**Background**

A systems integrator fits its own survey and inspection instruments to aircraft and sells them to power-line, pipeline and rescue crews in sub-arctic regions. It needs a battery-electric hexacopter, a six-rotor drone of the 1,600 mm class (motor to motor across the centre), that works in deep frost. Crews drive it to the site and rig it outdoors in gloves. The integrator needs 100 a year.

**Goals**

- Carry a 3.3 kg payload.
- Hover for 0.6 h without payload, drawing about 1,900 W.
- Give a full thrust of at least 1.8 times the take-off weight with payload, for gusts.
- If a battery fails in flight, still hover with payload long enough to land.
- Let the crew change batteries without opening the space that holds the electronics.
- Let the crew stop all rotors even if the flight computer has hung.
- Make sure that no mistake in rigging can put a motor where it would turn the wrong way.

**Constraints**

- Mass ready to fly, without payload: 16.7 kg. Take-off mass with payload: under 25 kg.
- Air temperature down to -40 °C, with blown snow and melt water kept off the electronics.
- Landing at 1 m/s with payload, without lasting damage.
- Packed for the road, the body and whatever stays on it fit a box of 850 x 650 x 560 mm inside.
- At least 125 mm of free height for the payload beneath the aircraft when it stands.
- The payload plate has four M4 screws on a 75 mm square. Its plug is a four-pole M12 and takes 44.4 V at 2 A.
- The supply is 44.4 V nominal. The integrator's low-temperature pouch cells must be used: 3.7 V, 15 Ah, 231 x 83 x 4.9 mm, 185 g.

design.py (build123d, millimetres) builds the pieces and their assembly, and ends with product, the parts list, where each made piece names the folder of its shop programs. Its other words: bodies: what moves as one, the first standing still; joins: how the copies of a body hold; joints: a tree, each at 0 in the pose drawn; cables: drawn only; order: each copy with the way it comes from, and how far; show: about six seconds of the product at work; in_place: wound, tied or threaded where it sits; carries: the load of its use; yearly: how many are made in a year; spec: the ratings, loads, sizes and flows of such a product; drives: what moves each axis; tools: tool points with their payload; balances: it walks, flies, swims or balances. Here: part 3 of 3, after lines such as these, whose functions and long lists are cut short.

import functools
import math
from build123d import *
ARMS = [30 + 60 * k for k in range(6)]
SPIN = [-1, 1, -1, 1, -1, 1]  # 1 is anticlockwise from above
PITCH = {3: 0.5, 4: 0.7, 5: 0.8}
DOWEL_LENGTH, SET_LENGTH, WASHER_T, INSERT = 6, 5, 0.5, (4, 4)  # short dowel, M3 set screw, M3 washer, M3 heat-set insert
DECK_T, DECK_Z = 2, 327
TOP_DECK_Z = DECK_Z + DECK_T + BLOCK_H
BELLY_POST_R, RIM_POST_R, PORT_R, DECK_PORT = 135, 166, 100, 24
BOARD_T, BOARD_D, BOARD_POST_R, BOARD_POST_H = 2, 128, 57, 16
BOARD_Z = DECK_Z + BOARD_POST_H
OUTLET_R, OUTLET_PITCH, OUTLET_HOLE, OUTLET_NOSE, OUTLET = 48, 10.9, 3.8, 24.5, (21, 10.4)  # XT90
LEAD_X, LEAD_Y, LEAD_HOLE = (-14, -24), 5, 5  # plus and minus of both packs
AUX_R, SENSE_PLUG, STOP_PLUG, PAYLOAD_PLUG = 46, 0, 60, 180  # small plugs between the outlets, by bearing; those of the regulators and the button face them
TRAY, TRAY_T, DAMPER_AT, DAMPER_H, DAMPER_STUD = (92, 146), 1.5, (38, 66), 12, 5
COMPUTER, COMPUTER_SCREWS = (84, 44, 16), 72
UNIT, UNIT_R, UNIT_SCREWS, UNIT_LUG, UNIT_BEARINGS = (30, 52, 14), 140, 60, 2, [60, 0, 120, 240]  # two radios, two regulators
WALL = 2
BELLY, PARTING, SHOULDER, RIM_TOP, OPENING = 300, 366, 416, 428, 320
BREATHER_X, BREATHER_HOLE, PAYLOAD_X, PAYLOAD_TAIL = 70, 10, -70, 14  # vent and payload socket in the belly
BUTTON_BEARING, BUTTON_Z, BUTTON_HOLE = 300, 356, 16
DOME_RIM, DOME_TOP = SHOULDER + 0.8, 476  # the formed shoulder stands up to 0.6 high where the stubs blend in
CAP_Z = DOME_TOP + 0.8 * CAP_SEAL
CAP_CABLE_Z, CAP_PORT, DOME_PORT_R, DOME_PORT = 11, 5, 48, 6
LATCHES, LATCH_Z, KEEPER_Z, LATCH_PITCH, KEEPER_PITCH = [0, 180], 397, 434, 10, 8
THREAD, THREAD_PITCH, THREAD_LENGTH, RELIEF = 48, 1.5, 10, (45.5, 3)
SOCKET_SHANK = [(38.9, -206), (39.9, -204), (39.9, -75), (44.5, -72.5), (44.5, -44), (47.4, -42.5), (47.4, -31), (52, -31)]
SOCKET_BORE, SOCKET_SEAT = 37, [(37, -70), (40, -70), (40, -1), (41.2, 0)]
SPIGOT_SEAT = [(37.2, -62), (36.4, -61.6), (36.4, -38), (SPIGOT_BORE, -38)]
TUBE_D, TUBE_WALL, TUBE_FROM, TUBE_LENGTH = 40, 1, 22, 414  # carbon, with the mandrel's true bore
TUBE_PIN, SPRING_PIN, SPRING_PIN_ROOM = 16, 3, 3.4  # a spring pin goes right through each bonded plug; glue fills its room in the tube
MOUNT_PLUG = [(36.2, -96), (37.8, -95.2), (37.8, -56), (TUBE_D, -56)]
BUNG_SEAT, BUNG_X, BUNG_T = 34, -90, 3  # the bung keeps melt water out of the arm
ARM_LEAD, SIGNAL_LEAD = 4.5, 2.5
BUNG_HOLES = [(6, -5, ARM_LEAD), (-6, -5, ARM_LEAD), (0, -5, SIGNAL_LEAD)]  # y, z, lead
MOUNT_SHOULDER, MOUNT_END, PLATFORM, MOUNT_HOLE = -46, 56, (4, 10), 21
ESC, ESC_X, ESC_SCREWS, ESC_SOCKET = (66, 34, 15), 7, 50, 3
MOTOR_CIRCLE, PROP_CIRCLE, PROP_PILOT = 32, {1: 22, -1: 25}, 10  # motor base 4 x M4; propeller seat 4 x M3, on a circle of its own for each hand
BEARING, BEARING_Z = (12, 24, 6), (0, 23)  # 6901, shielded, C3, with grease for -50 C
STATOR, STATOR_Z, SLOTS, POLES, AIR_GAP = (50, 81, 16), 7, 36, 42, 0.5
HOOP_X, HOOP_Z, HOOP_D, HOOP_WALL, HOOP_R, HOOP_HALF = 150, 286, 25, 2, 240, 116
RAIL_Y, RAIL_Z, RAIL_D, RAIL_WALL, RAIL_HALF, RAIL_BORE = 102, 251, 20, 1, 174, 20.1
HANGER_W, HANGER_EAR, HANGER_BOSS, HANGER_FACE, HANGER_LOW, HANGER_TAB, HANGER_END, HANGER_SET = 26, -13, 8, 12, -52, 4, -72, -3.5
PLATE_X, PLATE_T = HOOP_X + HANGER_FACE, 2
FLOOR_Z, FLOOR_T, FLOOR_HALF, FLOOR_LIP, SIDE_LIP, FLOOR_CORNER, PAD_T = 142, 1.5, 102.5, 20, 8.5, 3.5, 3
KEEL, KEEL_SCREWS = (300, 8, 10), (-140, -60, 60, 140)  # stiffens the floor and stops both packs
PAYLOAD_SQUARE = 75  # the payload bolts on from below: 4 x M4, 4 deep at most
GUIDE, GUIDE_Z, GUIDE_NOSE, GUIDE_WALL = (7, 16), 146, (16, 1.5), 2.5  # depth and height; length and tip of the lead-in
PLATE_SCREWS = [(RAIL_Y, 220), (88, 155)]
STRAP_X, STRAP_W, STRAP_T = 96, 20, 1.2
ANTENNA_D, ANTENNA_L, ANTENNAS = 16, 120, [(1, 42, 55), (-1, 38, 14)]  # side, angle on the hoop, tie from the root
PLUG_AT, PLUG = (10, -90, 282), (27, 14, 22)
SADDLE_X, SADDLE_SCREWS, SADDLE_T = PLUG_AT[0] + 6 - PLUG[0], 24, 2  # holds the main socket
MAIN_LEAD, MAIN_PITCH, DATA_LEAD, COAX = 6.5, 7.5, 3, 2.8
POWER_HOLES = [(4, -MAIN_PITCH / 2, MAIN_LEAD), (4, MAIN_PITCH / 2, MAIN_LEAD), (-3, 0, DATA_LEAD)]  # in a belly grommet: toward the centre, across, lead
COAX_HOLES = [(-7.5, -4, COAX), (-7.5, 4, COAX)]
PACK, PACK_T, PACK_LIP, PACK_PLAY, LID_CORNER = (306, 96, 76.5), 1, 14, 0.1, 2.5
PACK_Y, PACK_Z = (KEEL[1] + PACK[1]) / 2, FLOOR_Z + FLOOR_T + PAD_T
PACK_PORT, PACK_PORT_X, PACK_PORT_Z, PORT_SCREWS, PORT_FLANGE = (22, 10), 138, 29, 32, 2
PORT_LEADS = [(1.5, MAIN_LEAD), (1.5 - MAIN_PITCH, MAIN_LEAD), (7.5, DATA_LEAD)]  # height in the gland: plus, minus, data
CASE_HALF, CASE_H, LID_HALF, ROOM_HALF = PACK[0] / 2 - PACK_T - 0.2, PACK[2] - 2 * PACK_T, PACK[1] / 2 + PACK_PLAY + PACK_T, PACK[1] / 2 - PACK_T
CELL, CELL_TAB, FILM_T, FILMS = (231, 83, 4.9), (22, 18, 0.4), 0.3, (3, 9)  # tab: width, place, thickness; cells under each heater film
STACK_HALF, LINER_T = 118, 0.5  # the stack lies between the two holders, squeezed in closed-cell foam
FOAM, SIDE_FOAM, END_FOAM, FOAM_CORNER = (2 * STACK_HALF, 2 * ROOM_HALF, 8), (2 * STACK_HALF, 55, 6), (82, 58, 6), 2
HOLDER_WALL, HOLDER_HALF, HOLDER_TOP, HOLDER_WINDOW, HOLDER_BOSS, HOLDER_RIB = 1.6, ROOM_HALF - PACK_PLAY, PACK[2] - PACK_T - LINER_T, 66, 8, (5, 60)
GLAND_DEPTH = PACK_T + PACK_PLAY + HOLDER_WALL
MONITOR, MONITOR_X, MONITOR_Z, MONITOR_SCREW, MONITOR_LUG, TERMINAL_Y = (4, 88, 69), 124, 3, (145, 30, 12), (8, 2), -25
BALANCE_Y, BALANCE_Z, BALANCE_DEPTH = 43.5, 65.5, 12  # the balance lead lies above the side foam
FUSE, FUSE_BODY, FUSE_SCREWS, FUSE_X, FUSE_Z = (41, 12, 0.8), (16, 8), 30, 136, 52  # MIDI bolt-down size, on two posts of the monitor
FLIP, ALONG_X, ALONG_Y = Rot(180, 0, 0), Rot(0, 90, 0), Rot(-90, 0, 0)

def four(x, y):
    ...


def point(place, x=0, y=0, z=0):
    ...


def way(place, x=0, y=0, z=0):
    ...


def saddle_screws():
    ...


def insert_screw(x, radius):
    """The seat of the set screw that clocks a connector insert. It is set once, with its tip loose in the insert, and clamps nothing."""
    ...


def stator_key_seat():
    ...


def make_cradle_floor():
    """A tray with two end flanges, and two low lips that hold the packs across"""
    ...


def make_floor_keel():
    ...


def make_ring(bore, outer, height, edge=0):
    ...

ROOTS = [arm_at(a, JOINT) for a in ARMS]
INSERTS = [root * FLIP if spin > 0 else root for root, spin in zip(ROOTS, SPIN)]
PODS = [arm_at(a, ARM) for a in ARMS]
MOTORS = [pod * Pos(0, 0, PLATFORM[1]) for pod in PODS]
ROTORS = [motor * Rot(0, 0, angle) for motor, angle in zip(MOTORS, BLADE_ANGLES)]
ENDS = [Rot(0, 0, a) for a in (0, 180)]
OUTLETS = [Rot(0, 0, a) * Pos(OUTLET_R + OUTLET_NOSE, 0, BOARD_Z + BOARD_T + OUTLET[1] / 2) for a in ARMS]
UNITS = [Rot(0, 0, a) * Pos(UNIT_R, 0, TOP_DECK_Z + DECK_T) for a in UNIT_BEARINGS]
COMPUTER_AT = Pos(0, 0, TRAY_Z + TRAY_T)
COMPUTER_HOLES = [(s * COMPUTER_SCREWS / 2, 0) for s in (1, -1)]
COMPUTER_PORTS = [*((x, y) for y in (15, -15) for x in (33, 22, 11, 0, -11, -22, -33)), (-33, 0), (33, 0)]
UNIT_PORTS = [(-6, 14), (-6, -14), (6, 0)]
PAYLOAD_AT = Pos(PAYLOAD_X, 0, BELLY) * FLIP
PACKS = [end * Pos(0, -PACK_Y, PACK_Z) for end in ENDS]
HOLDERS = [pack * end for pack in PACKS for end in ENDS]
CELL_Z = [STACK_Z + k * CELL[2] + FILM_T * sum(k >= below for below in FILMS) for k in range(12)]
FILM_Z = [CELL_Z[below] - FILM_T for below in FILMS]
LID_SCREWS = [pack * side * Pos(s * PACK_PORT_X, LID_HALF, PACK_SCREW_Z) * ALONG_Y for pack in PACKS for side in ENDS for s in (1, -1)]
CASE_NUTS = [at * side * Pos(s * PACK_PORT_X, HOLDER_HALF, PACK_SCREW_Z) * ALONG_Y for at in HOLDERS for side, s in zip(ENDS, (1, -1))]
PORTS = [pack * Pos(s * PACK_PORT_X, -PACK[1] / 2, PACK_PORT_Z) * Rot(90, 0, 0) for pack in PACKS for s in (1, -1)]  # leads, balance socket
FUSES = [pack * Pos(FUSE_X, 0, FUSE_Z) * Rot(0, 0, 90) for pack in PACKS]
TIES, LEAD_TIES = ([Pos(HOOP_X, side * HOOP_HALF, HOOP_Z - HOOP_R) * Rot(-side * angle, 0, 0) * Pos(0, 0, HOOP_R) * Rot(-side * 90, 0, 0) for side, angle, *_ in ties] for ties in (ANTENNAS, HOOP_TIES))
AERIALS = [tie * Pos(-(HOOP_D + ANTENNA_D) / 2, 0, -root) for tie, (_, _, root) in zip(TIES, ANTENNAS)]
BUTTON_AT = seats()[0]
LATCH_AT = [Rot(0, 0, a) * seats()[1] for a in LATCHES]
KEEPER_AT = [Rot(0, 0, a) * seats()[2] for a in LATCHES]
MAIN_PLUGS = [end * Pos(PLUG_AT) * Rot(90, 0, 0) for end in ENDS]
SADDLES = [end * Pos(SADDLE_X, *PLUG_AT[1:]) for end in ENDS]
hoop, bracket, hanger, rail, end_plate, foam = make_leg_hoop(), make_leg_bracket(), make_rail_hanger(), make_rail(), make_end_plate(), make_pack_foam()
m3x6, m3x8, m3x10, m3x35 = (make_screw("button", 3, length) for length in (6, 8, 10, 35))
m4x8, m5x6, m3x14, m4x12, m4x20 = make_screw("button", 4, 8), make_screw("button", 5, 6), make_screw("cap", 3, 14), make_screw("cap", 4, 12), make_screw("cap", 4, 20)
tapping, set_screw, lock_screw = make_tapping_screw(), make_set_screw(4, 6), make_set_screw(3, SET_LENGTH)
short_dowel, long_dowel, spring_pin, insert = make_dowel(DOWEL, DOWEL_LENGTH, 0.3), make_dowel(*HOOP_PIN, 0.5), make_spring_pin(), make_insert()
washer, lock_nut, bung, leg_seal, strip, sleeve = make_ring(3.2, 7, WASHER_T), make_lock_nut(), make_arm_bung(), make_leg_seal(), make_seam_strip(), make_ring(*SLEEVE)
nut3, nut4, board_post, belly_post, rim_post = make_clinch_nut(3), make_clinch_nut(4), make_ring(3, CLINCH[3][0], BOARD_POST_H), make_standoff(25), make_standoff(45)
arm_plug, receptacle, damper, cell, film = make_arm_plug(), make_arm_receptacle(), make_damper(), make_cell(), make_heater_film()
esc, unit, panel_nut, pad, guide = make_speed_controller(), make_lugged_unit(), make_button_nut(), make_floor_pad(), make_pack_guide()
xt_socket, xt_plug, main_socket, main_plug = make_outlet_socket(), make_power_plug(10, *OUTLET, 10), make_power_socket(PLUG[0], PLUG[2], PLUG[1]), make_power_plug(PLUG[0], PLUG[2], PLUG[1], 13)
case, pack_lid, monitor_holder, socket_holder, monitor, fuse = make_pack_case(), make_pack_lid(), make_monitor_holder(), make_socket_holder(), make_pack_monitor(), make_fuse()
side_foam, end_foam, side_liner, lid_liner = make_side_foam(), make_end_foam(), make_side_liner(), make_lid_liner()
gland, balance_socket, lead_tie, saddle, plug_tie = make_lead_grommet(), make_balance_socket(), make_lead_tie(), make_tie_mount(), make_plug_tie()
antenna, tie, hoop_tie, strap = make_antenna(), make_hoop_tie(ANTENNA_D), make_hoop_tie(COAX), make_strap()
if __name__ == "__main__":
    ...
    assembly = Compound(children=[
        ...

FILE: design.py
        Pos(-STRAP_X - STRAP_W / 2, -RAIL_Y, RAIL_Z) * ALONG_X * make_ring(RAIL_D, RAIL_D + 2 * STRAP_T, STRAP_W),  # Rail wrap-1
        *[end * Location(Plane.YZ.offset(PLATE_X)) * end_plate for end in ENDS],  # End plate
        *[end * Pos(PLATE_X + PLATE_T, s * y, z) * ALONG_X * m3x6 for end in ENDS for y, z in PLATE_SCREWS for s in (1, -1)],  # Plate screw
        Pos(0, 0, FLOOR_Z) * make_cradle_floor(),  # Cradle floor-1
        *[end * Pos(PLATE_X - FLOOR_T, s * PLATE_SCREWS[1][0], PLATE_SCREWS[1][1]) * Rot(0, -90, 0) * nut3 for end in ENDS for s in (1, -1)],  # Floor nut
        *[Pos(*p, FLOOR_Z + FLOOR_T) * nut4 for p in four(PAYLOAD_SQUARE / 2, PAYLOAD_SQUARE / 2)],  # Payload nut
        Pos(0, 0, FLOOR_Z + FLOOR_T) * make_floor_keel(),  # Floor keel-1
        *[Pos(x, 0, FLOOR_Z) * FLIP * m4x8 for x in KEEL_SCREWS],  # Keel screw
        *[at * Pos(0, 0, -PAD_T) * pad for at in PACKS],  # Floor pad
        *[end * Pos(PLATE_X - FLOOR_T, 0, GUIDE_Z) * guide for end in ENDS],  # Pack guide
        *[at * case for at in PACKS],  # Pack case
        *[at * Pos(0, 0, PACK[2]) * pack_lid for at in PACKS],  # Pack lid
        *[at * monitor_holder for at in HOLDERS[0::2]],  # Monitor holder
        *[at * socket_holder for at in HOLDERS[1::2]],  # Socket holder
        *[at * insert for at in CASE_NUTS],  # Case nut
        *[at * m3x6 for at in LID_SCREWS],  # Lid screw
        *[at * Pos(0, -ROOM_HALF, PACK_T + HOLDER_TOP / 2) * ALONG_Y * side_liner for at in PACKS],  # Side liner
        *[at * Pos(0, 0, HOLDER_TOP) * lid_liner for at in PACKS],  # Lid liner
        *[at * Pos(0, 0, z) * foam for at in PACKS for z in (PACK_T, HOLDER_TOP - FOAM[2])],  # Pack foam
        *[at * Pos(0, y, PACK_T + FOAM[2] + SIDE_FOAM[1] / 2) * ALONG_Y * side_foam for at in PACKS for y in (LINER_T - ROOM_HALF, ROOM_HALF - SIDE_FOAM[2])],  # Side foam
        *[at * Location(Plane.YZ.offset(-STACK_HALF)) * Pos(0, PACK_T + FOAM[2] + END_FOAM[1] / 2) * end_foam for at in PACKS],  # End foam
        *[at * Pos(STACK_HALF, 0, z) * film for at in PACKS for z in FILM_Z],  # Heater film
        *[at * Pos(STACK_HALF, 0, z) * cell for at in PACKS for z in CELL_Z],  # Cell
        *[at * monitor for at in PACKS],  # Pack monitor
        *[at * Pos(MONITOR_SCREW[0], s * MONITOR_SCREW[1], MONITOR_SCREW[2] + MONITOR_LUG[1]) * tapping for at in PACKS for s in (1, -1)],  # Monitor screw
        *[at * fuse for at in FUSES],  # Fuse
        *[at * Pos(s * FUSE_SCREWS / 2, 0, FUSE[2]) * m5x6 for at in FUSES for s in (1, -1)],  # Fuse screw
        *[at * gland for at in PORTS[0::2]],  # Lead grommet
        *[at * balance_socket for at in PORTS[1::2]],  # Balance socket
        *[at * Pos(0, s * PORT_SCREWS / 2, PORT_FLANGE) * tapping for at in PORTS for s in (1, -1)],  # Port screw
        *[at * Pos(0, PORT_LEADS[0][0] - MAIN_PITCH / 2, -GLAND_DEPTH) * lead_tie for at in PORTS[0::2]],  # Lead tie
        *[Pos(s * STRAP_X, 0, 0) * strap for s in (1, -1)],  # Strap
        *[at * main_socket for at in MAIN_PLUGS],  # Main socket
        *[at * main_plug for at in MAIN_PLUGS],  # Main plug
        *[at * saddle for at in SADDLES],  # Tie mount
        *[Pos(*p, BELLY - SADDLE_T) * FLIP * m3x10 for p in saddle_screws()],  # Saddle screw
        *[Pos(*p, BELLY + WALL) * washer for p in saddle_screws()],  # Saddle washer
        *[Pos(*p, BELLY + WALL + WASHER_T) * lock_nut for p in saddle_screws()],  # Saddle nut
        *[at * plug_tie for at in SADDLES],  # Plug tie
        *[at * hoop_tie for at in LEAD_TIES],  # Hoop tie
        *[at * antenna for at in AERIALS],  # Antenna
        *[at * tie for at in TIES],  # Antenna tie
    ])

# ================================================================ wiring
X, Y, Z, BACK, SIDEWAYS, DOWNWARD, HERE = (1, 0, 0), (0, 1, 0), (0, 0, 1), (-1, 0, 0), (0, -1, 0), (0, 0, -1), Location()
RED, BLACK, WHITE = "#b3201b rubber", "black rubber", "white rubber"


def cable(d, finish, *stations):
    """Each station is a place, a point in it and a heading."""
    return {"d": d, "finish": finish, "through": [["frame", point(at, *p), way(at, *Vector(heading).normalized())] for at, p, heading in stations]}


def computer_port(k):
    return COMPUTER_AT, (*COMPUTER_PORTS[k], COMPUTER[2] + 3), DOWNWARD


def unit_port(k, port, heading=DOWNWARD):
    return UNITS[k], (*UNIT_PORTS[port], UNIT[2] + 3), heading


def rise(bearing, y=0, r=PORT_R):
    """Up through the upper deck."""
    return [(Rot(0, 0, bearing), (r, y, TOP_DECK_Z + z), Z) for z in (0, 34)]


def aux_port(bearing, heading=Z):
    return Rot(0, 0, bearing), (AUX_R, 0, BOARD_Z + BOARD_T), heading


def from_board(bearing, r=PORT_R):
    return [aux_port(bearing), (Rot(0, 0, bearing), (AUX_R + 22, 0, TOP_DECK_Z - 16), X), *rise(bearing, 0, r)]


def arm_cables(k):
    root, insert, pod, outlet, esc = ROOTS[k], INSERTS[k], PODS[k], OUTLETS[k], ESC_X - ESC[0] / 2 - ESC_SOCKET
    receptacle, plug, mouth, pin = SOCKET_SEAT[1][1], SPIGOT_SEAT[2][1], SOCKET_SHANK[0][1], TUBE_FROM + TUBE_PIN
    half_turned = root * Rot(90 * (SPIN[k] > 0), 0, 0)  # behind turned inserts the leads twist back
    leads = []
    for (y, z), (bung_y, bung_z, d), side, finish in zip(((6, -5), (-6, -5), (0, 5)), BUNG_HOLES, (1, -1, 0), (BLACK, RED, WHITE)):
        if side:
            leads.append(cable(d, finish, (outlet, (10, OUTLET_PITCH / 2 * side, 0), X), (root, (mouth + 10, y, -2), X), (half_turned, (-135, y, z), X), (insert, (receptacle, y, z), X)))
        else:
            leads.append(cable(d, finish, (insert, (receptacle, y, z), BACK), (half_turned, (-135, y, z), BACK), (root, (mouth + 2, y, z + 2), BACK), *rise(ARMS[k], 0, 84), computer_port((1, 3, 5, 12, 10, 8)[k])))
        leads.append(cable(d, finish, *[(insert, (x, y, z), X) for x in (plug, pin + 10)], (half_turned, (200, y, z), X),
                           *[(pod, (x, bung_y, bung_z), X) for x in (BUNG_X - BUNG_T - 3, MOUNT_PLUG[-1][1] - TUBE_PIN)], (pod, (esc, 5 * side, -11), X)))
    for x, finish in ((-5.8, RED), (0, "yellow rubber"), (5.8, BLACK)):
        leads.append(cable(3, finish, (pod, (x, ESC[1] / 2 + ESC_SOCKET, -13), Y), (pod, (x, 33, 3), Z), (pod, (x, 33, PLATFORM[1] + STATOR_Z - 3), Z)))
    return leads


def main_leads(k):
    """Plus, minus and data of one pack: from its monitor to its plug, and from the socket into the hull."""
    end, (x, y, z), leads = ENDS[k], PLUG_AT, []
    for (height, d), (inward, across, _), side, finish in zip(PORT_LEADS, POWER_HOLES, (1, -1, 0), (RED, BLACK, BLACK)):
        apart, behind, port = MAIN_PITCH / 2 * side, 0 if side else 5, PACK_PORT_Z + height
        leads.append(cable(d, finish, *[(PACKS[k], (PACK_PORT_X, out, port), SIDEWAYS) for out in (TERMINAL_Y, -PACK[1] / 2 - 3)], (end, (112, behind - 128, PACK_Z + port + 6), (-1, 0, 0.35)),
                           (end, (78 + apart, behind - 124, 228), (-0.2, 0.1, 1)), (end, (72 + apart, behind / 2 - 117, 260), (-0.3, 0.45, 1)), (end, (x + PLUG[0], y + behind, z + 5 * side), BACK)))
        way_in = [(end, (x - PLUG[0], y + behind, z + 5 * side), BACK), (end, (-76, y + behind, z - 4 + 4 * side), BACK), (end, (inward - PORT_R, -60, z - 8 + apart), Y),
                  (end, (inward - PORT_R, -28, z - 10 + apart), Y), *[(end, (inward - PORT_R, across, level), Z) for level in (BELLY - 3, DECK_Z + 4)]]
        if side:
            onward = [(end, (-56, -11 - apart, TOP_DECK_Z - 7), X), (HERE, (LEAD_X[side < 0], (-LEAD_Y, LEAD_Y)[k], BOARD_Z + BOARD_T), DOWNWARD)]
        else:
            onward = [*rise(180 - 180 * k), computer_port(14 + k)]
        leads.append(cable(d, finish, *way_in, *onward))
    return leads


def pack_leads(at):
    """To both heater films, and to the balance socket."""
    films = [cable(1.5, finish, (at, (STACK_HALF, y, z + FILM_T / 2), X), (at, (MONITOR_X, y, z + FILM_T / 2), X)) for z in FILM_Z for y, finish in ((3, RED), (-3, BLACK))]
    return [*films, cable(3, WHITE, *[(at, (x, -BALANCE_Y, BALANCE_Z), BACK) for x in (MONITOR_X, -STACK_HALF - HOLDER_WALL)], (at, (-131, -26, BALANCE_Z - 2), (0, 1, -0.3)),
                          (at, (-PACK_PORT_X, -8, 45), DOWNWARD), (at, (-PACK_PORT_X, BALANCE_DEPTH - PACK[1] / 2, PACK_PORT_Z), SIDEWAYS))]

def aerial_lead(k):
    side, (inward, across, _) = ANTENNAS[k][0], COAX_HOLES[1 - k]
    return cable(COAX, BLACK, (AERIALS[k], (0, 0, 0), DOWNWARD), (LEAD_TIES[k], (-(HOOP_D + COAX) / 2, 0, 0), DOWNWARD), (HERE, (118, side * 120, HOOP_Z - 2), (0, -side, 0)),
                 (HERE, (116, side * 40, HOOP_Z - 4), (-0.1, -side, 0)), (HERE, (PORT_R - inward, across, BELLY - 3), Z), (HERE, (PORT_R - inward, across, DECK_Z + 4), Z),
                 *rise(0, across, PORT_R + 4), unit_port(k, 1))


def lid_slack():
    """One turn under the dome, so that the lid can be lifted off before its lead is unplugged."""
    return [(Rot(0, 0, a), (70, 0, DOME_TOP - 22), Y) for a in (40, 120, 200, 270)]


def regulator_leads(k):
    return [cable(3, RED, *from_board(UNIT_BEARINGS[2 + k]), unit_port(2 + k, k)), cable(3, RED, unit_port(2 + k, 1 - k, Z), computer_port((4, 11)[k]))]


# Rails:
#   44.4 V from two packs in parallel (12 cells, 15 Ah each, charged together): 45 A in hover, 57 A with the payload, 142 A at the drives' rating and 222 A at their peak, 111 A a pack.
#   Each pack: 150 A fuse, 8 AWG pair, 160 A anti-spark plug (the hard disconnect), 8 AWG pair to the distribution board and its shunts. One pack alone holds the hover; the flight computer then keeps the six drives together below 120 A.
#   44.4 V, 37 A at peak to each 60 A speed controller, which limits its motor to 40 A and 3100 rpm: 40 A fuse, stop transistor, 45 A outlet, 12 AWG pair, 60 A arm connector, 12 AWG pair.
#   Three phase wires go on to the stator; no brake, no encoder.
#   5 V, 3 A, twice: each regulator has its own fused feed from the board and its own power input on the flight computer, which supplies the telemetry radio, the satellite receiver and the button's lamp.
#   5 V, 0.5 A: the control receiver alone, from its own fused regulator on the board, through the sheath of the stop lead. Its lead to the flight computer has no supply core.
#   44.4 V, 2 A, fused: the payload socket.
#   44.4 V, 1 A in each pack: its heater films, switched by its monitor from the thermistors, and only while the main plug or a charger bridges its enable contacts.
# Stop: the six stop transistors conduct only while the arming button is latched in; a switch on the pilot's transmitter opens them too, through the control receiver. Neither needs the flight computer.
# Signals: a twisted pair from the flight computer to each speed controller's opto input; voltage and current from the board; the button's second pole; one coaxial lead to each antenna;
#   CAN to the payload socket and, through the main plugs, to each monitor, which reports cell voltages and temperatures and never cuts the discharge.
# Each lead of the avionics is one sheath with all its cores, and the small keyed plugs on the ends of leads are left off
# The leads in each pod are 40 longer than drawn, so that its cover can be lowered to the plugs
cables = [
    *[lead for k in range(6) for lead in arm_cables(k)],
    *[lead for k in range(2) for lead in (*main_leads(k), *pack_leads(PACKS[k]), *regulator_leads(k), aerial_lead(k))],
    cable(3, BLACK, unit_port(0, 0, Z), computer_port(2)),
    cable(3, BLACK, unit_port(1, 0, Z), computer_port(9)),
    cable(SIGNAL_LEAD, WHITE, *from_board(SENSE_PLUG, PORT_R - 6), computer_port(0)),
    cable(SIGNAL_LEAD, WHITE, *from_board(STOP_PLUG), unit_port(1, 2)),
    cable(3, BLACK, (BUTTON_AT, (0, 2, -24), DOWNWARD), (Rot(0, 0, BUTTON_BEARING), (125, 0, BUTTON_Z + 2), BACK), *rise(BUTTON_BEARING), (HERE, (20, -50, 445), (-0.8, 0.6, 0)), computer_port(13)),
    cable(3, RED, (BUTTON_AT, (0, -2, -24), DOWNWARD), (Rot(0, 0, BUTTON_BEARING), (AUX_R + 22, 0, TOP_DECK_Z - 16), BACK), aux_port(BUTTON_BEARING, DOWNWARD)),
    cable(3, RED, aux_port(PAYLOAD_PLUG), (HERE, ((PAYLOAD_X - AUX_R) / 2, 0, BOARD_Z + 16), BACK), (HERE, (PAYLOAD_X, 0, BOARD_Z + BOARD_T), DOWNWARD), (PAYLOAD_AT, (0, 0, -PAYLOAD_TAIL), Z)),
    cable(3, BLACK, (PAYLOAD_AT, (-2, -4, -PAYLOAD_TAIL), DOWNWARD), (HERE, (PAYLOAD_X - 2, 4, DECK_Z + 4), Z), *rise(PAYLOAD_PLUG, -4, PORT_R - 4), computer_port(6)),
    cable(3, BLACK, (HERE, (16, 0, CAP_Z + CAP_CABLE_Z - 2), X), (HERE, (29, 0, CAP_Z + CAP_CABLE_Z), X), (HERE, (DOME_PORT_R - 11, 0, CAP_Z + CAP_CABLE_Z), X), (HERE, (DOME_PORT_R, 0, DOME_TOP - 2), DOWNWARD),
          (HERE, (DOME_PORT_R, 0, DOME_TOP - 6), DOWNWARD), *lid_slack(), computer_port(7)),
]


# ================================================================ lists for the product
def each(name, count, first=1):
    return [f"{name}-{n}" for n in range(first, first + count)]


def own(name, k, count=1):
    """The copies that belong to arm or pack k."""
    return each(name, count, k * count + 1)


def handed(name, k):
    return f"{name} {'CCW' if SPIN[k] > 0 else 'CW'}-{k // 2 + 1}"


def tapped(points, d=3, depth=6.5, z=0):
    return [{"male": False, "d": d, "pitch": PITCH[d], "from": [*p, z], "to": [*p, z + depth]} for p in points]


def put(copies, heading=Z, travel=40, at=HERE):
    return {"put": [copies] if isinstance(copies, str) else copies, "from": way(at, *heading), "travel": travel}


def group(name, first, *steps):
    return {"group": name, "steps": [{"put": [first]}, *steps]}


def arm_joins(k):
    pairs = [("Key dowel", "Socket", "press"), ("Socket", "Root block", "glue"), ("Stub sleeve", "Socket", "press"),
             ("Arm tube", "Spigot", "glue"), ("Arm tube", "Motor mount", "glue"), ("Arm bung", "Motor mount", "glue"), ("Tube dowel", "Spigot", "press"), ("Stator", "Stator carrier", "glue"),
             ("Carrier dowel", "Stator carrier", "press"), ("Magnet ring", "Rotor ring", "glue"),
             ("Outlet plug", "Outlet socket", "press")]  # held by its spring contacts, and pulled by hand
    n = k + 1
    return [*[[f"{a}-{n}", f"{b}-{n}", how] for a, b, how in pairs],
            *[[f"{dowel}-{m}", f"Root block-{m}", "press"] for dowel in ("Socket dowel", "Block dowel") for m in (n, n + 6)],
            [f"Socket-{n}", f"Root block-{n + 6}", "glue"], [f"Tube dowel-{n + 6}", f"Motor mount-{n}", "press"], [f"Outlet socket-{n}", "Distribution board-1", "solder"],
            [f"Board post-{n}", "Lower deck-1", "press"], [f"Seam strip-{n}", "Lower shell-1", "glue"],
            [f"Shaft-{n}", handed("Bell", k), "press"], [f"Rotor ring-{n}", handed("Bell", k), "glue"],
            *[[race, f"Stator carrier-{n}", "press"] for race in own("Outer race", k, 2)],
            *[[race, f"Shaft-{n}", "press"] for race in own("Inner race", k, 2)]]  # a push fit, shut in by the shims and the clip


def stack(k):
    """The cells and heater films of a pack, from below."""
    return [copy for _, copy in sorted(zip([*CELL_Z, *FILM_Z], [*own("Cell", k, 12), *own("Heater film", k, 2)]))]


def holders(k):
    return enumerate((f"Monitor holder-{k + 1}", f"Socket holder-{k + 1}"), 2 * k)


def pack_joins(k):
    n, (under, over), sides = k + 1, own("Pack foam", k, 2), own("Side foam", k, 2)
    layers = [f"Pack case-{n}", under, *stack(k)]
    glued = [*zip(layers, layers[1:]), (f"Side liner-{n}", f"Pack case-{n}"), (sides[0], f"Side liner-{n}"), (sides[1], f"Pack case-{n}"), (f"End foam-{n}", f"Socket holder-{n}"),
             (f"Lid liner-{n}", f"Pack lid-{n}"), (over, f"Lid liner-{n}"), (f"Floor pad-{n}", "Cradle floor-1"),
             (f"Pack guide-{n}", "Cradle floor-1")]  # Pack guide: elastic bond, neutral silicone adhesive
    return [*[[a, b, "glue"] for a, b in glued], *[[cell, f"Pack monitor-{n}", "solder"] for cell in own("Cell", k, 12)],
            *[[nut, holder, "press"] for m, holder in holders(k) for nut in own("Case nut", m, 2)],
            *[[strap, f"Pack lid-{n}", "tie"] for strap in each("Strap", 2)], [f"Plug tie-{n}", f"Tie mount-{n}", "tie"], [f"Plug tie-{n}", f"Main socket-{n}", "tie"],
            [f"Main plug-{n}", f"Main socket-{n}", "press"]]  # held by its spring contacts, and pulled by hand


def pack_steps(k):
    n, at, (under, over), lid_screws = k + 1, PACKS[k], own("Pack foam", k, 2), own("Lid screw", k, 4)
    tubs = [group(f"holder {m + 1}", holder, *[put(nut, side, 10, HOLDERS[m]) for nut, side in zip(own("Case nut", m, 2), (Y, SIDEWAYS))]) for m, holder in holders(k)]
    clear = RAIL_Y + HANGER_W / 2 + LID_HALF - PACK_Y + 7
    return [group(f"pack lid {n}", f"Pack lid-{n}", put(f"Lid liner-{n}", DOWNWARD, 80), put(over, DOWNWARD, 80)), *tubs,
            group(f"pack {n}", f"Pack case-{n}", put(f"Side liner-{n}", Z, 80), *[put(f"@holder {m + 1}", Z, 80) for m, _ in holders(k)],
                  put([f"Lead grommet-{n}", f"Balance socket-{n}"], SIDEWAYS, 20, at), put(own("Port screw", k, 4), SIDEWAYS, 15, at), put(under, Z, 80),
                  put(f"Pack monitor-{n}", Z, 80), put(own("Monitor screw", k, 2), Z, 80), {"put": [f"Lead tie-{n}"], "in_place": "tied"},
                  put(own("Side foam", k, 2), Z, 80), put(f"End foam-{n}", Z, 80), *[put(layer, Z, 80) for layer in stack(k)], put(f"Fuse-{n}", Z, 35), put(own("Fuse screw", k, 2), Z, 35),
                  put(f"@pack lid {n}", Z, 85), put(lid_screws[:2], Y, 15, at), put(lid_screws[2:], SIDEWAYS, 15, at)),
            # As at every change: level all the way, lengthwise between hoop and end plate, sideways through the guides, and down behind the floor's lip.
            {"put": [f"@pack {n}"], "path": [way(at, z=SIDE_LIP - FLOOR_T - PAD_T + 1), way(at, y=-clear), way(at, x=-PLATE_X - PACK[0] / 2 - 30)]}]


def root_steps(k):
    n, at = k + 1, ROOTS[k]
    return group(f"root {n}", f"Socket-{n}", put(f"Arm receptacle-{n}", X, 90, at), put(f"Insert screw-{n}", Z, 10, at * insert_screw(0, 0)), put(f"Key dowel-{n}", Z, 15, at),
                 put(f"Root block-{n + 6}", BACK, 80, at), put(f"Root block-{n}", BACK, 30, at),
                 put([f"Socket dowel-{n}", f"Socket dowel-{n + 6}"], Y, 15, at), put([f"Block dowel-{n}", f"Block dowel-{n + 6}"], DOWNWARD, 15))


def arm_steps(k):
    n, at, rotor = k + 1, PODS[k], ROTORS[k]
    outer, inner, shims = own("Outer race", k, 2), own("Inner race", k, 2), own("Shim", k, 2)
    return [group(f"ring {n}", f"Rotor ring-{n}", put(f"Magnet ring-{n}", Z, 25, at)),
            # With its ring bonded on, each rotor is balanced to grade 2.5 with putty under the bell's roof
            group(f"bell {n}", handed("Bell", k), put(f"Shaft-{n}", Z, 50, at), put(f"@ring {n}", DOWNWARD, 40, at), put(shims[1], DOWNWARD, 45, at)),
            # The shaft enters the upper bearing while a tube through the empty lower seat backs its inner race.
            # The lower bearing follows under a flat punch on both races, with the carrier's flange in a collet and an anvil behind the shaft.
            group(f"motor {n}", f"Stator carrier-{n}", put(f"Carrier dowel-{n}", Z, 10, at * stator_key_seat()), put([outer[1], inner[1]], Z, 15, at), put(f"Stator-{n}", Z, 40, at), put(f"@bell {n}", Z, 45, at),
                  put([outer[0], inner[0]], DOWNWARD, 15, at), put(shims[0], DOWNWARD, 10, at), put(f"Shaft clip-{n}", BACK, 20, rotor)),
            group(f"cover {n}", f"Pod cover-{n}", put(f"Speed controller-{n}", Z, 20, at), put(own("Controller screw", k, 2), DOWNWARD, 15, at)),
            group(f"mount {n}", f"Motor mount-{n}", put(f"Arm bung-{n}", BACK, 15, at)),
            group(f"arm {n}", f"Spigot-{n}", put(f"Arm plug-{n}", BACK, 30, at), put(f"Insert screw-{n + 6}", Z, 10, at * insert_screw(0, 0)),
                  put(f"O-ring-{n}", BACK, 70, at), put(f"Collar-{n}", X, 105, at), put(f"Arm tube-{n}", X, 70, at),
                  put(f"@mount {n}", X, 50, at), put([f"Tube dowel-{n}", f"Tube dowel-{n + 6}"], Y, 50, at), put(f"@motor {n}", Z, 35, at),
                  put(own("Motor screw", k, 4), DOWNWARD, 50, at), put(f"Pod base-{n}", DOWNWARD, 45, at), put(f"Pod top-{n}", Z, 65, at), put(own("Pod screw", k, 4), DOWNWARD, 55, at),
                  put(f"@cover {n}", DOWNWARD, 30, at), put([f"Mount screw-{n}", *own("Cover screw", k, 2)], DOWNWARD, 45, at)),
            put(f"@arm {n}", X, 85, at),  # the arm goes straight in and only its collar turns
            put(f"Collar screw-{n}", DOWNWARD, 15, at)]


def made(name, material, finish, **more):
    return name, {"folder": name.lower().replace(" ", "_"), "material": material, "finish": finish, **more}


def bought(name, what, finish=None, material=None, grams=None, **more):
    return name, {key: value for key, value in dict(bought=what, finish=finish, material=material, grams=grams, **more).items() if value is not None}


def screws(what, *names):
    return [bought(name, what, "stainless steel") for name in names]


AL, SHEET_AL, HARD_AL = "aluminium 6061-T6", "aluminium 5052-H32", "aluminium 7075-T6"
SATIN, ANODISED, BRIGHT, DARK = "#1e1f23 paint", "#17181a anodised", "aluminium", "#1a1a1c plastic"
COLLAR_THREAD = {"d": THREAD, "pitch": THREAD_PITCH, "from": [-THREAD_LENGTH, 0, 0], "to": [-1, 0, 0]}

product = {
    "name": "Cold-weather hexacopter",
    "yearly": 100,
    "balances": True,
    "pieces": dict([
        made("Lower shell", "ASA", SATIN), made("Upper shell", "ASA", SATIN), made("Dome", "ASA", SATIN), made("Cap", "PA12", SATIN), made("Seam strip", "ASA", DARK), made("Lid key", "PA12", DARK),
        made("Cap gasket", "rubber EPDM", BLACK), made("Latch plate", AL, BRIGHT), made("Lower deck", HARD_AL, ANODISED), made("Upper deck", HARD_AL, ANODISED), made("Root block", AL, BRIGHT), made("Computer tray", AL, ANODISED),
        made("Distribution board", "FR4", "green plastic"),
        made("Socket", AL, BRIGHT, threads=[{"male": True, **COLLAR_THREAD}]), made("Spigot", AL, BRIGHT), made("Collar", AL, ANODISED, threads=[{"male": False, **COLLAR_THREAD}]),
        made("Arm bung", "rubber EPDM", BLACK), made("Motor mount", AL, ANODISED), made("Pod top", "ASA", SATIN), made("Pod base", "ASA", SATIN), made("Pod cover", SHEET_AL, ANODISED),
        made("Stator carrier", AL, ANODISED), made("Bell CCW", AL, ANODISED), made("Bell CW", AL, ANODISED), made("Rotor ring", "free-cutting steel 11SMnPb30", SATIN),
        made("Shaft", "stainless steel 303", "stainless steel"), made("Propeller plate", AL, ANODISED),
        made("Leg hoop", AL, SATIN), made("Skid", HARD_AL, ANODISED), made("Leg bracket", AL, ANODISED), made("Rail hanger", AL, ANODISED), made("Rail", AL, "#34343a anodised"), made("End plate", AL, "#26272c anodised"),
        made("Cradle floor", SHEET_AL, BRIGHT), made("Floor pad", "rubber EPDM", BLACK), made("Pack case", SHEET_AL, "#e4e5e7 paint"), made("Pack lid", SHEET_AL, "#e4e5e7 paint"),
        made("Floor keel", AL, BRIGHT), made("Pack guide", "PA12", DARK), made("Monitor holder", "PA12", DARK), made("Socket holder", "PA12", DARK),
        made("Side liner", "PC V0", DARK), made("Lid liner", "PC V0", DARK),
        *[made(name, "foam", "#303030 plastic") for name in ("Pack foam", "Side foam", "End foam")],
        # Each machine screw that goes into metal has a nylon locking patch
        *screws("ISO7380 M3x6", "Keeper screw", "Board screw", "Tray screw", "Computer screw", "Unit screw", "Controller screw", "Plate screw", "Lid screw"),
        *screws("ISO7380 M3x8", "Latch screw", "Key screw", "Standoff screw", "Shell screw"), *screws("ISO7380 M3x10", "Saddle screw"), *screws("ISO7380 M3x35", "Mount screw"),
        *screws("ISO7380 M4x8", "Lower block screw", "Upper block screw", "Keel screw"), *screws("ISO7380 M5x6", "Fuse screw"),
        *screws("ISO4762 M3x14", "Propeller screw"), *screws("ISO4762 M4x12", "Motor screw"), *screws("ISO4762 M4x20", "Bracket screw", "Clamp screw"),
        *screws("ISO4026 M3x5", "Collar screw", "Insert screw"), *screws("ISO4026 M4x6", "Rail screw"), *screws("TAPPING 2.9x9.5", "Cap screw", "Pod screw", "Cover screw", "Port screw", "Monitor screw"),
        *screws("ISO2338 4x6", "Key dowel", "Socket dowel", "Block dowel"), *screws("ISO2338 2x6", "Carrier dowel"), *screws("ISO2338 5x32", "Hoop dowel"), *screws("ISO7089 M3", "Saddle washer"), *screws("ISO10511 M3", "Saddle nut"),
        # In the 7075 decks these are the hardened stainless kind, for sheet to 90 HRB
        bought("Deck nut", "CLINCH M4"), bought("Upper deck nut", "CLINCH M3"), bought("Board post", f"STANDOFF M3x{BOARD_POST_H}"),
        bought("Floor nut", "CLINCH M3"), bought("Payload nut", "CLINCH M4"), bought("Case nut", "INSERT M3x4"), bought("Shell washer", "NYLON M3", DARK),
        bought("Tube dowel", "coiled spring pin ISO 8750 3 x 40", "blackened steel", "stainless steel 304", 1.4),
        bought("Arm tube", f"roll-wrapped carbon tube 40 x 38, supplied cut to {TUBE_LENGTH} and cross-drilled", SATIN, "carbon laminate", 79),
        bought("Lid gasket", "self-adhesive closed-cell sponge profile, wedge 5 x 5", BLACK, "foam", 6), bought("Stub sleeve", "silicone sleeve 50 x 1.2, 13 long", BLACK, "silicone", 3),
        bought("Outer race", "BEARING 6901"), bought("Inner race", "BEARING 6901"), bought("Shaft clip", "DIN6799 9"), bought("O-ring", "ORING 37x1.5", material="silicone"),
        bought("Shim", "shim washer DIN 988 12 x 18 x 1", "steel", "spring steel", 1.1),
        bought("Belly standoff", "hexagon standoff M3 x 25", BRIGHT, AL, 2, threads=tapped([(0, 0)], depth=9) + tapped([(0, 0)], depth=-9, z=25)),
        bought("Rim standoff", "hexagon standoff M3 x 45", BRIGHT, AL, 3.4, threads=tapped([(0, 0)], depth=9) + tapped([(0, 0)], depth=-9, z=45)),
        bought("Stator", "frameless outrunner motor 8116, 36 slots, 42 poles, keyway in the bore, 100 rpm/V, 44.4 V 40 A", "copper", "electrical steel M270-35A", 250),
        bought("Magnet ring", "frameless outrunner motor 8116, 36 slots, 42 poles, keyway in the bore, 100 rpm/V, 44.4 V 40 A", "nickel", "neodymium", 55),
        bought("Propeller CCW", f"carbon propeller 29 x 9.5 inch, anticlockwise, hub drilled 4 x 3.2 on a {PROP_CIRCLE[1]} mm circle", "#2b2b2e plastic", "carbon laminate", 100),
        bought("Propeller CW", f"carbon propeller 29 x 9.5 inch, clockwise, hub drilled 4 x 3.2 on a {PROP_CIRCLE[-1]} mm circle", "#2b2b2e plastic", "carbon laminate", 100),
        bought("Speed controller", "potted sensorless speed controller 12S 50 V 60 A, opto input, with current and speed limits", ANODISED, AL, 75, threads=tapped([(ESC_SCREWS / 2, 0), (-ESC_SCREWS / 2, 0)])),
        bought("Arm plug", "keyed blind-mate connector insert, hooded male, 2 x 60 A and 2 signal contacts", DARK, "PBT-GF30", 22),
        bought("Arm receptacle", "keyed blind-mate connector insert, female, 2 x 60 A and 2 signal contacts, floating", DARK, "PBT-GF30", 24),
        bought("Outlet socket", "XT90 board socket 45 A", "yellow plastic", "PA6", 9), bought("Outlet plug", "XT90 cable plug 45 A", "yellow plastic", "PA6", 7),
        *[bought(f"Main {half}", f"anti-spark battery {half} 160 A with 4 signal contacts", "#e2931d plastic", "PA6", 20) for half in ("socket", "plug")],
        bought("Payload socket", "sealed panel socket M12, 4 poles, 63 V 4 A, with cap", DARK, "PA6", 9, threads=[{"male": True, "d": BUTTON_HOLE, "pitch": 1, "from": [0, 0, 0], "to": [0, 0, -PAYLOAD_TAIL]}]),
        bought("Balance socket", "sealed flanged balance socket, 15 poles", DARK, "PA6", 5),
        bought("Tie mount", "screw-on cable tie saddle", DARK, "PA6", 2), *[bought(name, "cable tie 4.8 wide", DARK, "PA6", 0.5, flexible=True) for name in ("Plug tie", "Lead tie", "Hoop tie")],
        bought("Flight computer", "flight computer with heated gyroscopes, accelerometers and barometer, 5 V 2.5 W", "#303238 plastic", "PC", 55, threads=tapped(COMPUTER_HOLES)),
        bought("Telemetry radio", "telemetry radio 900 MHz, 5 V 2 W", "#303238 plastic", "PC", 30),
        bought("Control receiver", "control receiver 2.4 GHz, 5 V 0.5 W", "#303238 plastic", "PC", 22),
        bought("Regulator", "step-down regulator 60 V to 5 V 3 A", BRIGHT, AL, 35),
        bought("Receiver regulator", "board-mounted step-down regulator 60 V to 5 V 0.5 A", DARK, "PBT-GF30", 3),
        bought("Satellite receiver", "GNSS receiver with patch antenna and compass, 5 V 0.3 W", "#b9a88a plastic", "FR4", 20),
        bought("Damper", "silicone damper 10 x 12, M3 stud and M3 thread", "#3a78c2 rubber", "silicone", 2,
               threads=[{"male": True, "d": 3, "pitch": PITCH[3], "from": [0, 0, 0], "to": [0, 0, -DAMPER_STUD]}, *tapped([(0, 0)], depth=-5.5, z=DAMPER_H)]),
        bought("Arming button", "sealed latching push button 16 mm, two poles, with ring lamp, 5 V", "#b8c6dc plastic", "stainless steel 304", 14,
               threads=[{"male": True, "d": BUTTON_HOLE, "pitch": 1, "from": [0, 0, 0], "to": [0, 0, -18]}]),
        *[bought(name, "panel nut M16 x 1", "nickel", "brass C360", 3, threads=[{"male": False, "d": BUTTON_HOLE, "pitch": 1, "from": [0, 0, 0], "to": [0, 0, -3]}]) for name in ("Button nut", "Panel nut")],
        bought("Latch", "adjustable over-centre draw latch with wire loop", "stainless steel", "stainless steel 304", 9),
        bought("Keeper", "keeper for a draw latch", "stainless steel", "stainless steel 304", 4, threads=tapped([(0, KEEPER_PITCH / 2), (0, -KEEPER_PITCH / 2)], depth=4.7)),
        bought("Deck grommet", "rubber grommet 24 x 18", BLACK, "silicone", 2), bought("Dome grommet", "rubber grommet 6 x 3", BLACK, "silicone", 0.2),
        bought("Power grommet", "split rubber grommet 28, three holes", BLACK, "silicone", 4), bought("Coax grommet", "split rubber grommet 28, five holes", BLACK, "silicone", 4),
        bought("Breather", "push-in membrane vent 10", BLACK, "silicone", 0.6), bought("Leg seal", "self-adhesive closed-cell sponge tape 25 x 3", BLACK, "foam", 0.8),
        bought("Cap grommet", "rubber grommet 5 x 3", BLACK, "silicone", 0.1), bought("Lead grommet", "flanged sealing gland 22 x 10, three holes", DARK, "PA6", 1.5),
        bought("Foot", "buffer foot for 25 tube, 40 Shore A, with a steel disc under the tube", BLACK, "silicone", 34), bought("Rail cap", "rubber end cap for 20 tube", BLACK, "rubber EPDM", 3),
        bought("Strap", "hook-and-loop battery strap 20 x 650", "#3c3a38 fabric", "fabric", 14, flexible=True),
        *[bought(name, "hook-and-loop tape 20 wide", "#1a1a1c fabric", "fabric", 1, flexible=True) for name in ("Rail wrap", "Leg wrap")],
        bought("Antenna", "stick antenna 120 long", DARK, "TPE", 18), bought("Antenna tie", "cable tie 4.8 wide", DARK, "PA6", 1, flexible=True),
        bought("Cell", "low-temperature lithium pouch cell 3.7 V 15 Ah", "aluminium", "laminate", 185),
        bought("Heater film", "heating film 44 V 22 W with thermistor and thermal fuse", "#c9822b plastic", "PET", 9),
        bought("Pack monitor", "potted battery monitor board 12S with 160 A busbars, charge protection, balancer, thermistors, heater switch and CAN", "#15161a plastic", "FR4", 70,
               threads=tapped([(FUSE_X, s * FUSE_SCREWS / 2) for s in (1, -1)], 5, -7, FUSE_Z)),
        bought("Fuse", "bolt-down fuse MIDI 150 A 58 V", "tin", "copper", 5),
    ]),
    "bodies": {"frame": ["Lower shell-1"],
               **{f"rotor {k + 1}": [handed("Bell", k), *own("Shaft", k), *own("Rotor ring", k), *own("Magnet ring", k), *own("Inner race", k, 2), *own("Shim", k, 2), *own("Shaft clip", k),
                                     handed("Propeller", k), *own("Propeller plate", k), *own("Propeller screw", k, 4)] for k in range(6)}},
    "joints": [{"name": f"rotor {k + 1}", "type": "hinge", "on": "frame", "moves": f"rotor {k + 1}", "at": point(MOTORS[k], z=(BEARING_Z[1] + BEARING[2]) / 2), "axis": way(MOTORS[k], z=SPIN[k])} for k in range(6)],
    # Direct drive at 0.095 N m an ampere: 27 A rated (65 N of thrust at 2900 rpm), 40 A at peak; full thrust is 74 N at 3100 rpm and 3 N m.
    "drives": [{"joint": f"rotor {n}", "by": [f"Stator-{n}", f"Magnet ring-{n}"], "rated": 2.6, "peak": 3.8, "speed": 18600, "brake": False} for n in range(1, 7)],
    "tools": [{"on": "Cradle floor-1", "at": [0, 0, FLOOR_Z], "payload_kg": 3.3}],
    "joins": [
        *[join for k in range(6) for join in arm_joins(k)],
        *[join for k in range(2) for join in pack_joins(k)],
        ["Receiver regulator-1", "Distribution board-1", "solder"], ["Satellite receiver-1", "Cap gasket-1", "glue"], ["Lid gasket-1", "Upper shell-1", "glue"],
        *[[f"Latch plate-{n}", "Upper shell-1", "glue"] for n in (1, 2)],
        *[[f"Latch-{n}", f"Keeper-{n}", "linked"] for n in (1, 2)],  # the loop hooks behind the keeper, and the lever past centre holds it
        *[[nut, "Upper deck-1", "press"] for nut in each("Upper deck nut", 12)], *[[f"Leg seal-{n}", f"Leg bracket-{n}", "glue"] for n in range(1, 5)],
        *[[nut, "Lower deck-1", "press"] for nut in each("Deck nut", 8)], *[[nut, "Cradle floor-1", "press"] for nut in [*each("Floor nut", 4), *each("Payload nut", 4)]],
        *[join for n, hoop_copy in zip(range(1, 5), ("Leg hoop-1", "Leg hoop-2", "Leg hoop-2", "Leg hoop-1")) for join in
          ([f"Foot-{n}", hoop_copy, "press"], [f"Skid-{(n + 1) // 2}", f"Foot-{n}", "glue"], [f"Rail hanger-{n}", hoop_copy, "clamp"], [f"Hoop dowel-{n}", hoop_copy, "press"])],
        *[[f"Rail cap-{n}", f"Rail-{r}", "press"] for n, r in ((1, 1), (2, 2), (3, 2), (4, 1))], ["Rail wrap-1", "Rail-2", "linked"],
        *[[f"Leg wrap-{n}", f"Leg hoop-{n}", "linked"] for n in (1, 2)],
        *[[strap_copy, "Cradle floor-1", "tie"] for strap_copy in each("Strap", 2)],
        ["Power grommet-1", "Lower shell-1", "press"], ["Coax grommet-1", "Lower shell-1", "press"],
        *[[f"Antenna tie-{n}", held, "tie"] for n in (1, 2) for held in (f"Antenna-{n}", "Leg hoop-1")], *[[tie_copy, "Leg hoop-1", "tie"] for tie_copy in each("Hoop tie", 2)],
    ],
    "cables": cables,
    "order": [
        {"put": ["Lower shell-1"]}, put(each("Seam strip", 6)), put(["Power grommet-1", "Coax grommet-1", "Breather-1"], DOWNWARD, 10),
        put("Arming button-1", Z, 35, BUTTON_AT), put("Button nut-1", DOWNWARD, 30, BUTTON_AT), put("Payload socket-1", DOWNWARD, 20), put("Panel nut-1", Z, 20),
        put(each("Tie mount", 2), DOWNWARD, 10), put(each("Saddle screw", 4), DOWNWARD, 15), put(each("Saddle washer", 4), Z, 10), put(each("Saddle nut", 4), Z, 10),
        *[root_steps(k) for k in range(6)],
        group("top deck", "Upper deck-1", put(each("Upper deck nut", 12), DOWNWARD, 10), put(each("Deck grommet", 6), Z, 10), put(each("Rim standoff", 6)), put(each("Standoff screw", 6, 7), DOWNWARD, 15)),
        group("core", "Lower deck-1", put(each("Deck nut", 8), Z, 10), put(each("Board post", 6), DOWNWARD, 25),
              put(each("Belly standoff", 6), DOWNWARD, 15), put(each("Standoff screw", 6)), *[put(f"@root {n}") for n in range(1, 7)], put(each("Lower block screw", 24), DOWNWARD, 40),
              put("@top deck"), put(each("Upper block screw", 24), Z, 60)),
        put("@core", Z, 90), put(each("Shell washer", 6), DOWNWARD, 10), put(each("Shell screw", 6), DOWNWARD, 20),
        group("roof", "Upper shell-1", *[put(f"Latch plate-{k + 1}", DOWNWARD, 20, LATCH_AT[k]) for k in range(2)], put("Lid gasket-1", Z, 20)),
        put("@roof", Z, 70), put(each("Shell washer", 6, 7), Z, 10), put(each("Shell screw", 6, 7), Z, 20), *[put(f"Stub sleeve-{k + 1}", X, 45, ROOTS[k]) for k in range(6)],
        # The board and the avionics go in, and come out, through the lid's opening.
        group("board", "Distribution board-1", put(each("Outlet socket", 6), Z, 15), put("Receiver regulator-1", Z, 15)),
        put("@board", Z, 90), put(each("Board screw", 6), Z, 85), *[put(f"Outlet plug-{k + 1}", X, 12, OUTLETS[k]) for k in range(6)],
        put(["Telemetry radio-1", "Control receiver-1", *each("Regulator", 2)], Z, 50), put(each("Unit screw", 8), Z, 50), put(each("Damper", 4), Z, 50),
        group("computer", "Computer tray-1", put("Flight computer-1"), put(each("Computer screw", 2), DOWNWARD, 15)),
        put("@computer"), put(each("Tray screw", 4)),
        *[step for n in range(1, 5) for step in (group(f"bracket {n}", f"Leg bracket-{n}", {"put": [f"Leg seal-{n}"], "in_place": "wound"}), put(f"@bracket {n}", DOWNWARD, 45))],
        put(each("Bracket screw", 8), DOWNWARD, 55),
        *[step for n, dowels in ((1, (1, 4)), (2, (2, 3))) for step in (group(f"hoop {n}", f"Leg hoop-{n}", put([f"Hoop dowel-{m}" for m in dowels], X)), put(f"@hoop {n}", DOWNWARD, 30))],
        put(each("Rail hanger", 4), DOWNWARD, 30),
        put(each("Clamp screw", 8), DOWNWARD, 70), put(each("Foot", 4), DOWNWARD, 50), put(each("Skid", 2), DOWNWARD, 20), put(each("Rail", 2), X, 360), put(each("Rail screw", 4), DOWNWARD, 35),
        *[step for k in range(2) for step in (put(f"End plate-{k + 1}", X, 30, ENDS[k]), put(each("Plate screw", 2, 4 * k + 1), X, 20, ENDS[k]), put(each("Rail cap", 2, 2 * k + 1), X, 20, ENDS[k]))],
        group("floor", "Cradle floor-1", put(each("Floor nut", 2), BACK, 10), put(each("Floor nut", 2, 3), X, 10), put(each("Payload nut", 4), Z, 25), put("Floor keel-1", Z, 25),
              put(each("Keel screw", 4), DOWNWARD, 15), put(each("Floor pad", 2), Z, 25), *[{"put": [f"Pack guide-{k + 1}"], "path": [way(ENDS[k], x=-3), [0, 0, 25]]} for k in range(2)]),
        put("@floor", DOWNWARD, 90), *[put(each("Plate screw", 2, 4 * k + 3), X, 20, ENDS[k]) for k in range(2)],
        # It is always rigged so: the packs first, then the arms in opposite pairs, the main plugs last. With no pack in, the skids keep two arms on one side from tipping it.
        *pack_steps(0), *pack_steps(1), {"put": each("Strap", 2), "in_place": "wound"},
        *[step for k in (0, 3, 1, 4, 2, 5) for step in arm_steps(k)],
        group("cap", "Cap-1", put("Cap grommet-1", X, 10)),
        group("lid", "Dome-1", put("Dome grommet-1", Z, 10), put("Cap gasket-1", Z, 10), put("Satellite receiver-1", Z, 10), put("@cap", Z, 25), put(each("Cap screw", 3), DOWNWARD, 20),
              *[put(f"Keeper-{k + 1}", Z, 15, KEEPER_AT[k]) for k in range(2)], put(each("Keeper screw", 2), DOWNWARD, 15, KEEPER_AT[0]),
              put("Lid key-1", DOWNWARD, 25, KEEPER_AT[1]), put(each("Key screw", 2), DOWNWARD, 15, KEEPER_AT[1])),
        # The latches are drawn shut, so they follow the lid; they are screwed on open, before it, and shut by hand
        put("@lid", Z, 30), *[step for k in range(2) for step in (put(f"Latch-{k + 1}", Z, 25, KEEPER_AT[k]), put(own("Latch screw", k, 2), Z, 25, LATCH_AT[k]))],
        {"put": ["Rail wrap-1", *each("Leg wrap", 2)], "in_place": "wound"},
        put(each("Antenna", 2), BACK, 20), {"put": [*each("Antenna tie", 2), *each("Hoop tie", 2)], "in_place": "tied"},
        *[put(f"Main socket-{k + 1}", X, 30, ENDS[k]) for k in range(2)], {"put": each("Plug tie", 2), "in_place": "tied"},
        *[step for k in range(6) for step in (put(handed("Propeller", k), Z, 30, PODS[k]), put(f"Propeller plate-{k + 1}", Z, 15, PODS[k]), put(own("Propeller screw", k, 4), Z, 25, PODS[k]))],
        *[put(f"Main plug-{k + 1}", X, 20, ENDS[k]) for k in range(2)],
    ],
    "show": [{"move": {f"rotor {n}": 180 for n in range(1, 7)}, "seconds": 1.5},
             {"move": {f"rotor {n}": 1260 for n in range(1, 7)}, "seconds": 1.5, "steady": True},
             {"move": {f"rotor {n}": 5220 if SPIN[n - 1] > 0 else 4500 for n in range(1, 7)}, "seconds": 3, "steady": True}],
    "carries": [{"on": ["Cradle floor-1"], "newtons": 90}],
    "spec": {"grams": 16700, "size": [None, None, 501], "volts": 44.4, "watts": 1900, "run_hours": 0.6, "hot": {film_copy: 40 for film_copy in each("Heater film", 4)},
             "loads": [{"on": "Motor mount-1", "newtons": 74, "way": way(PODS[0], z=1), "at": point(MOTORS[0])}, {"joint": "rotor 1", "newton_metres": 3.8}]},
}
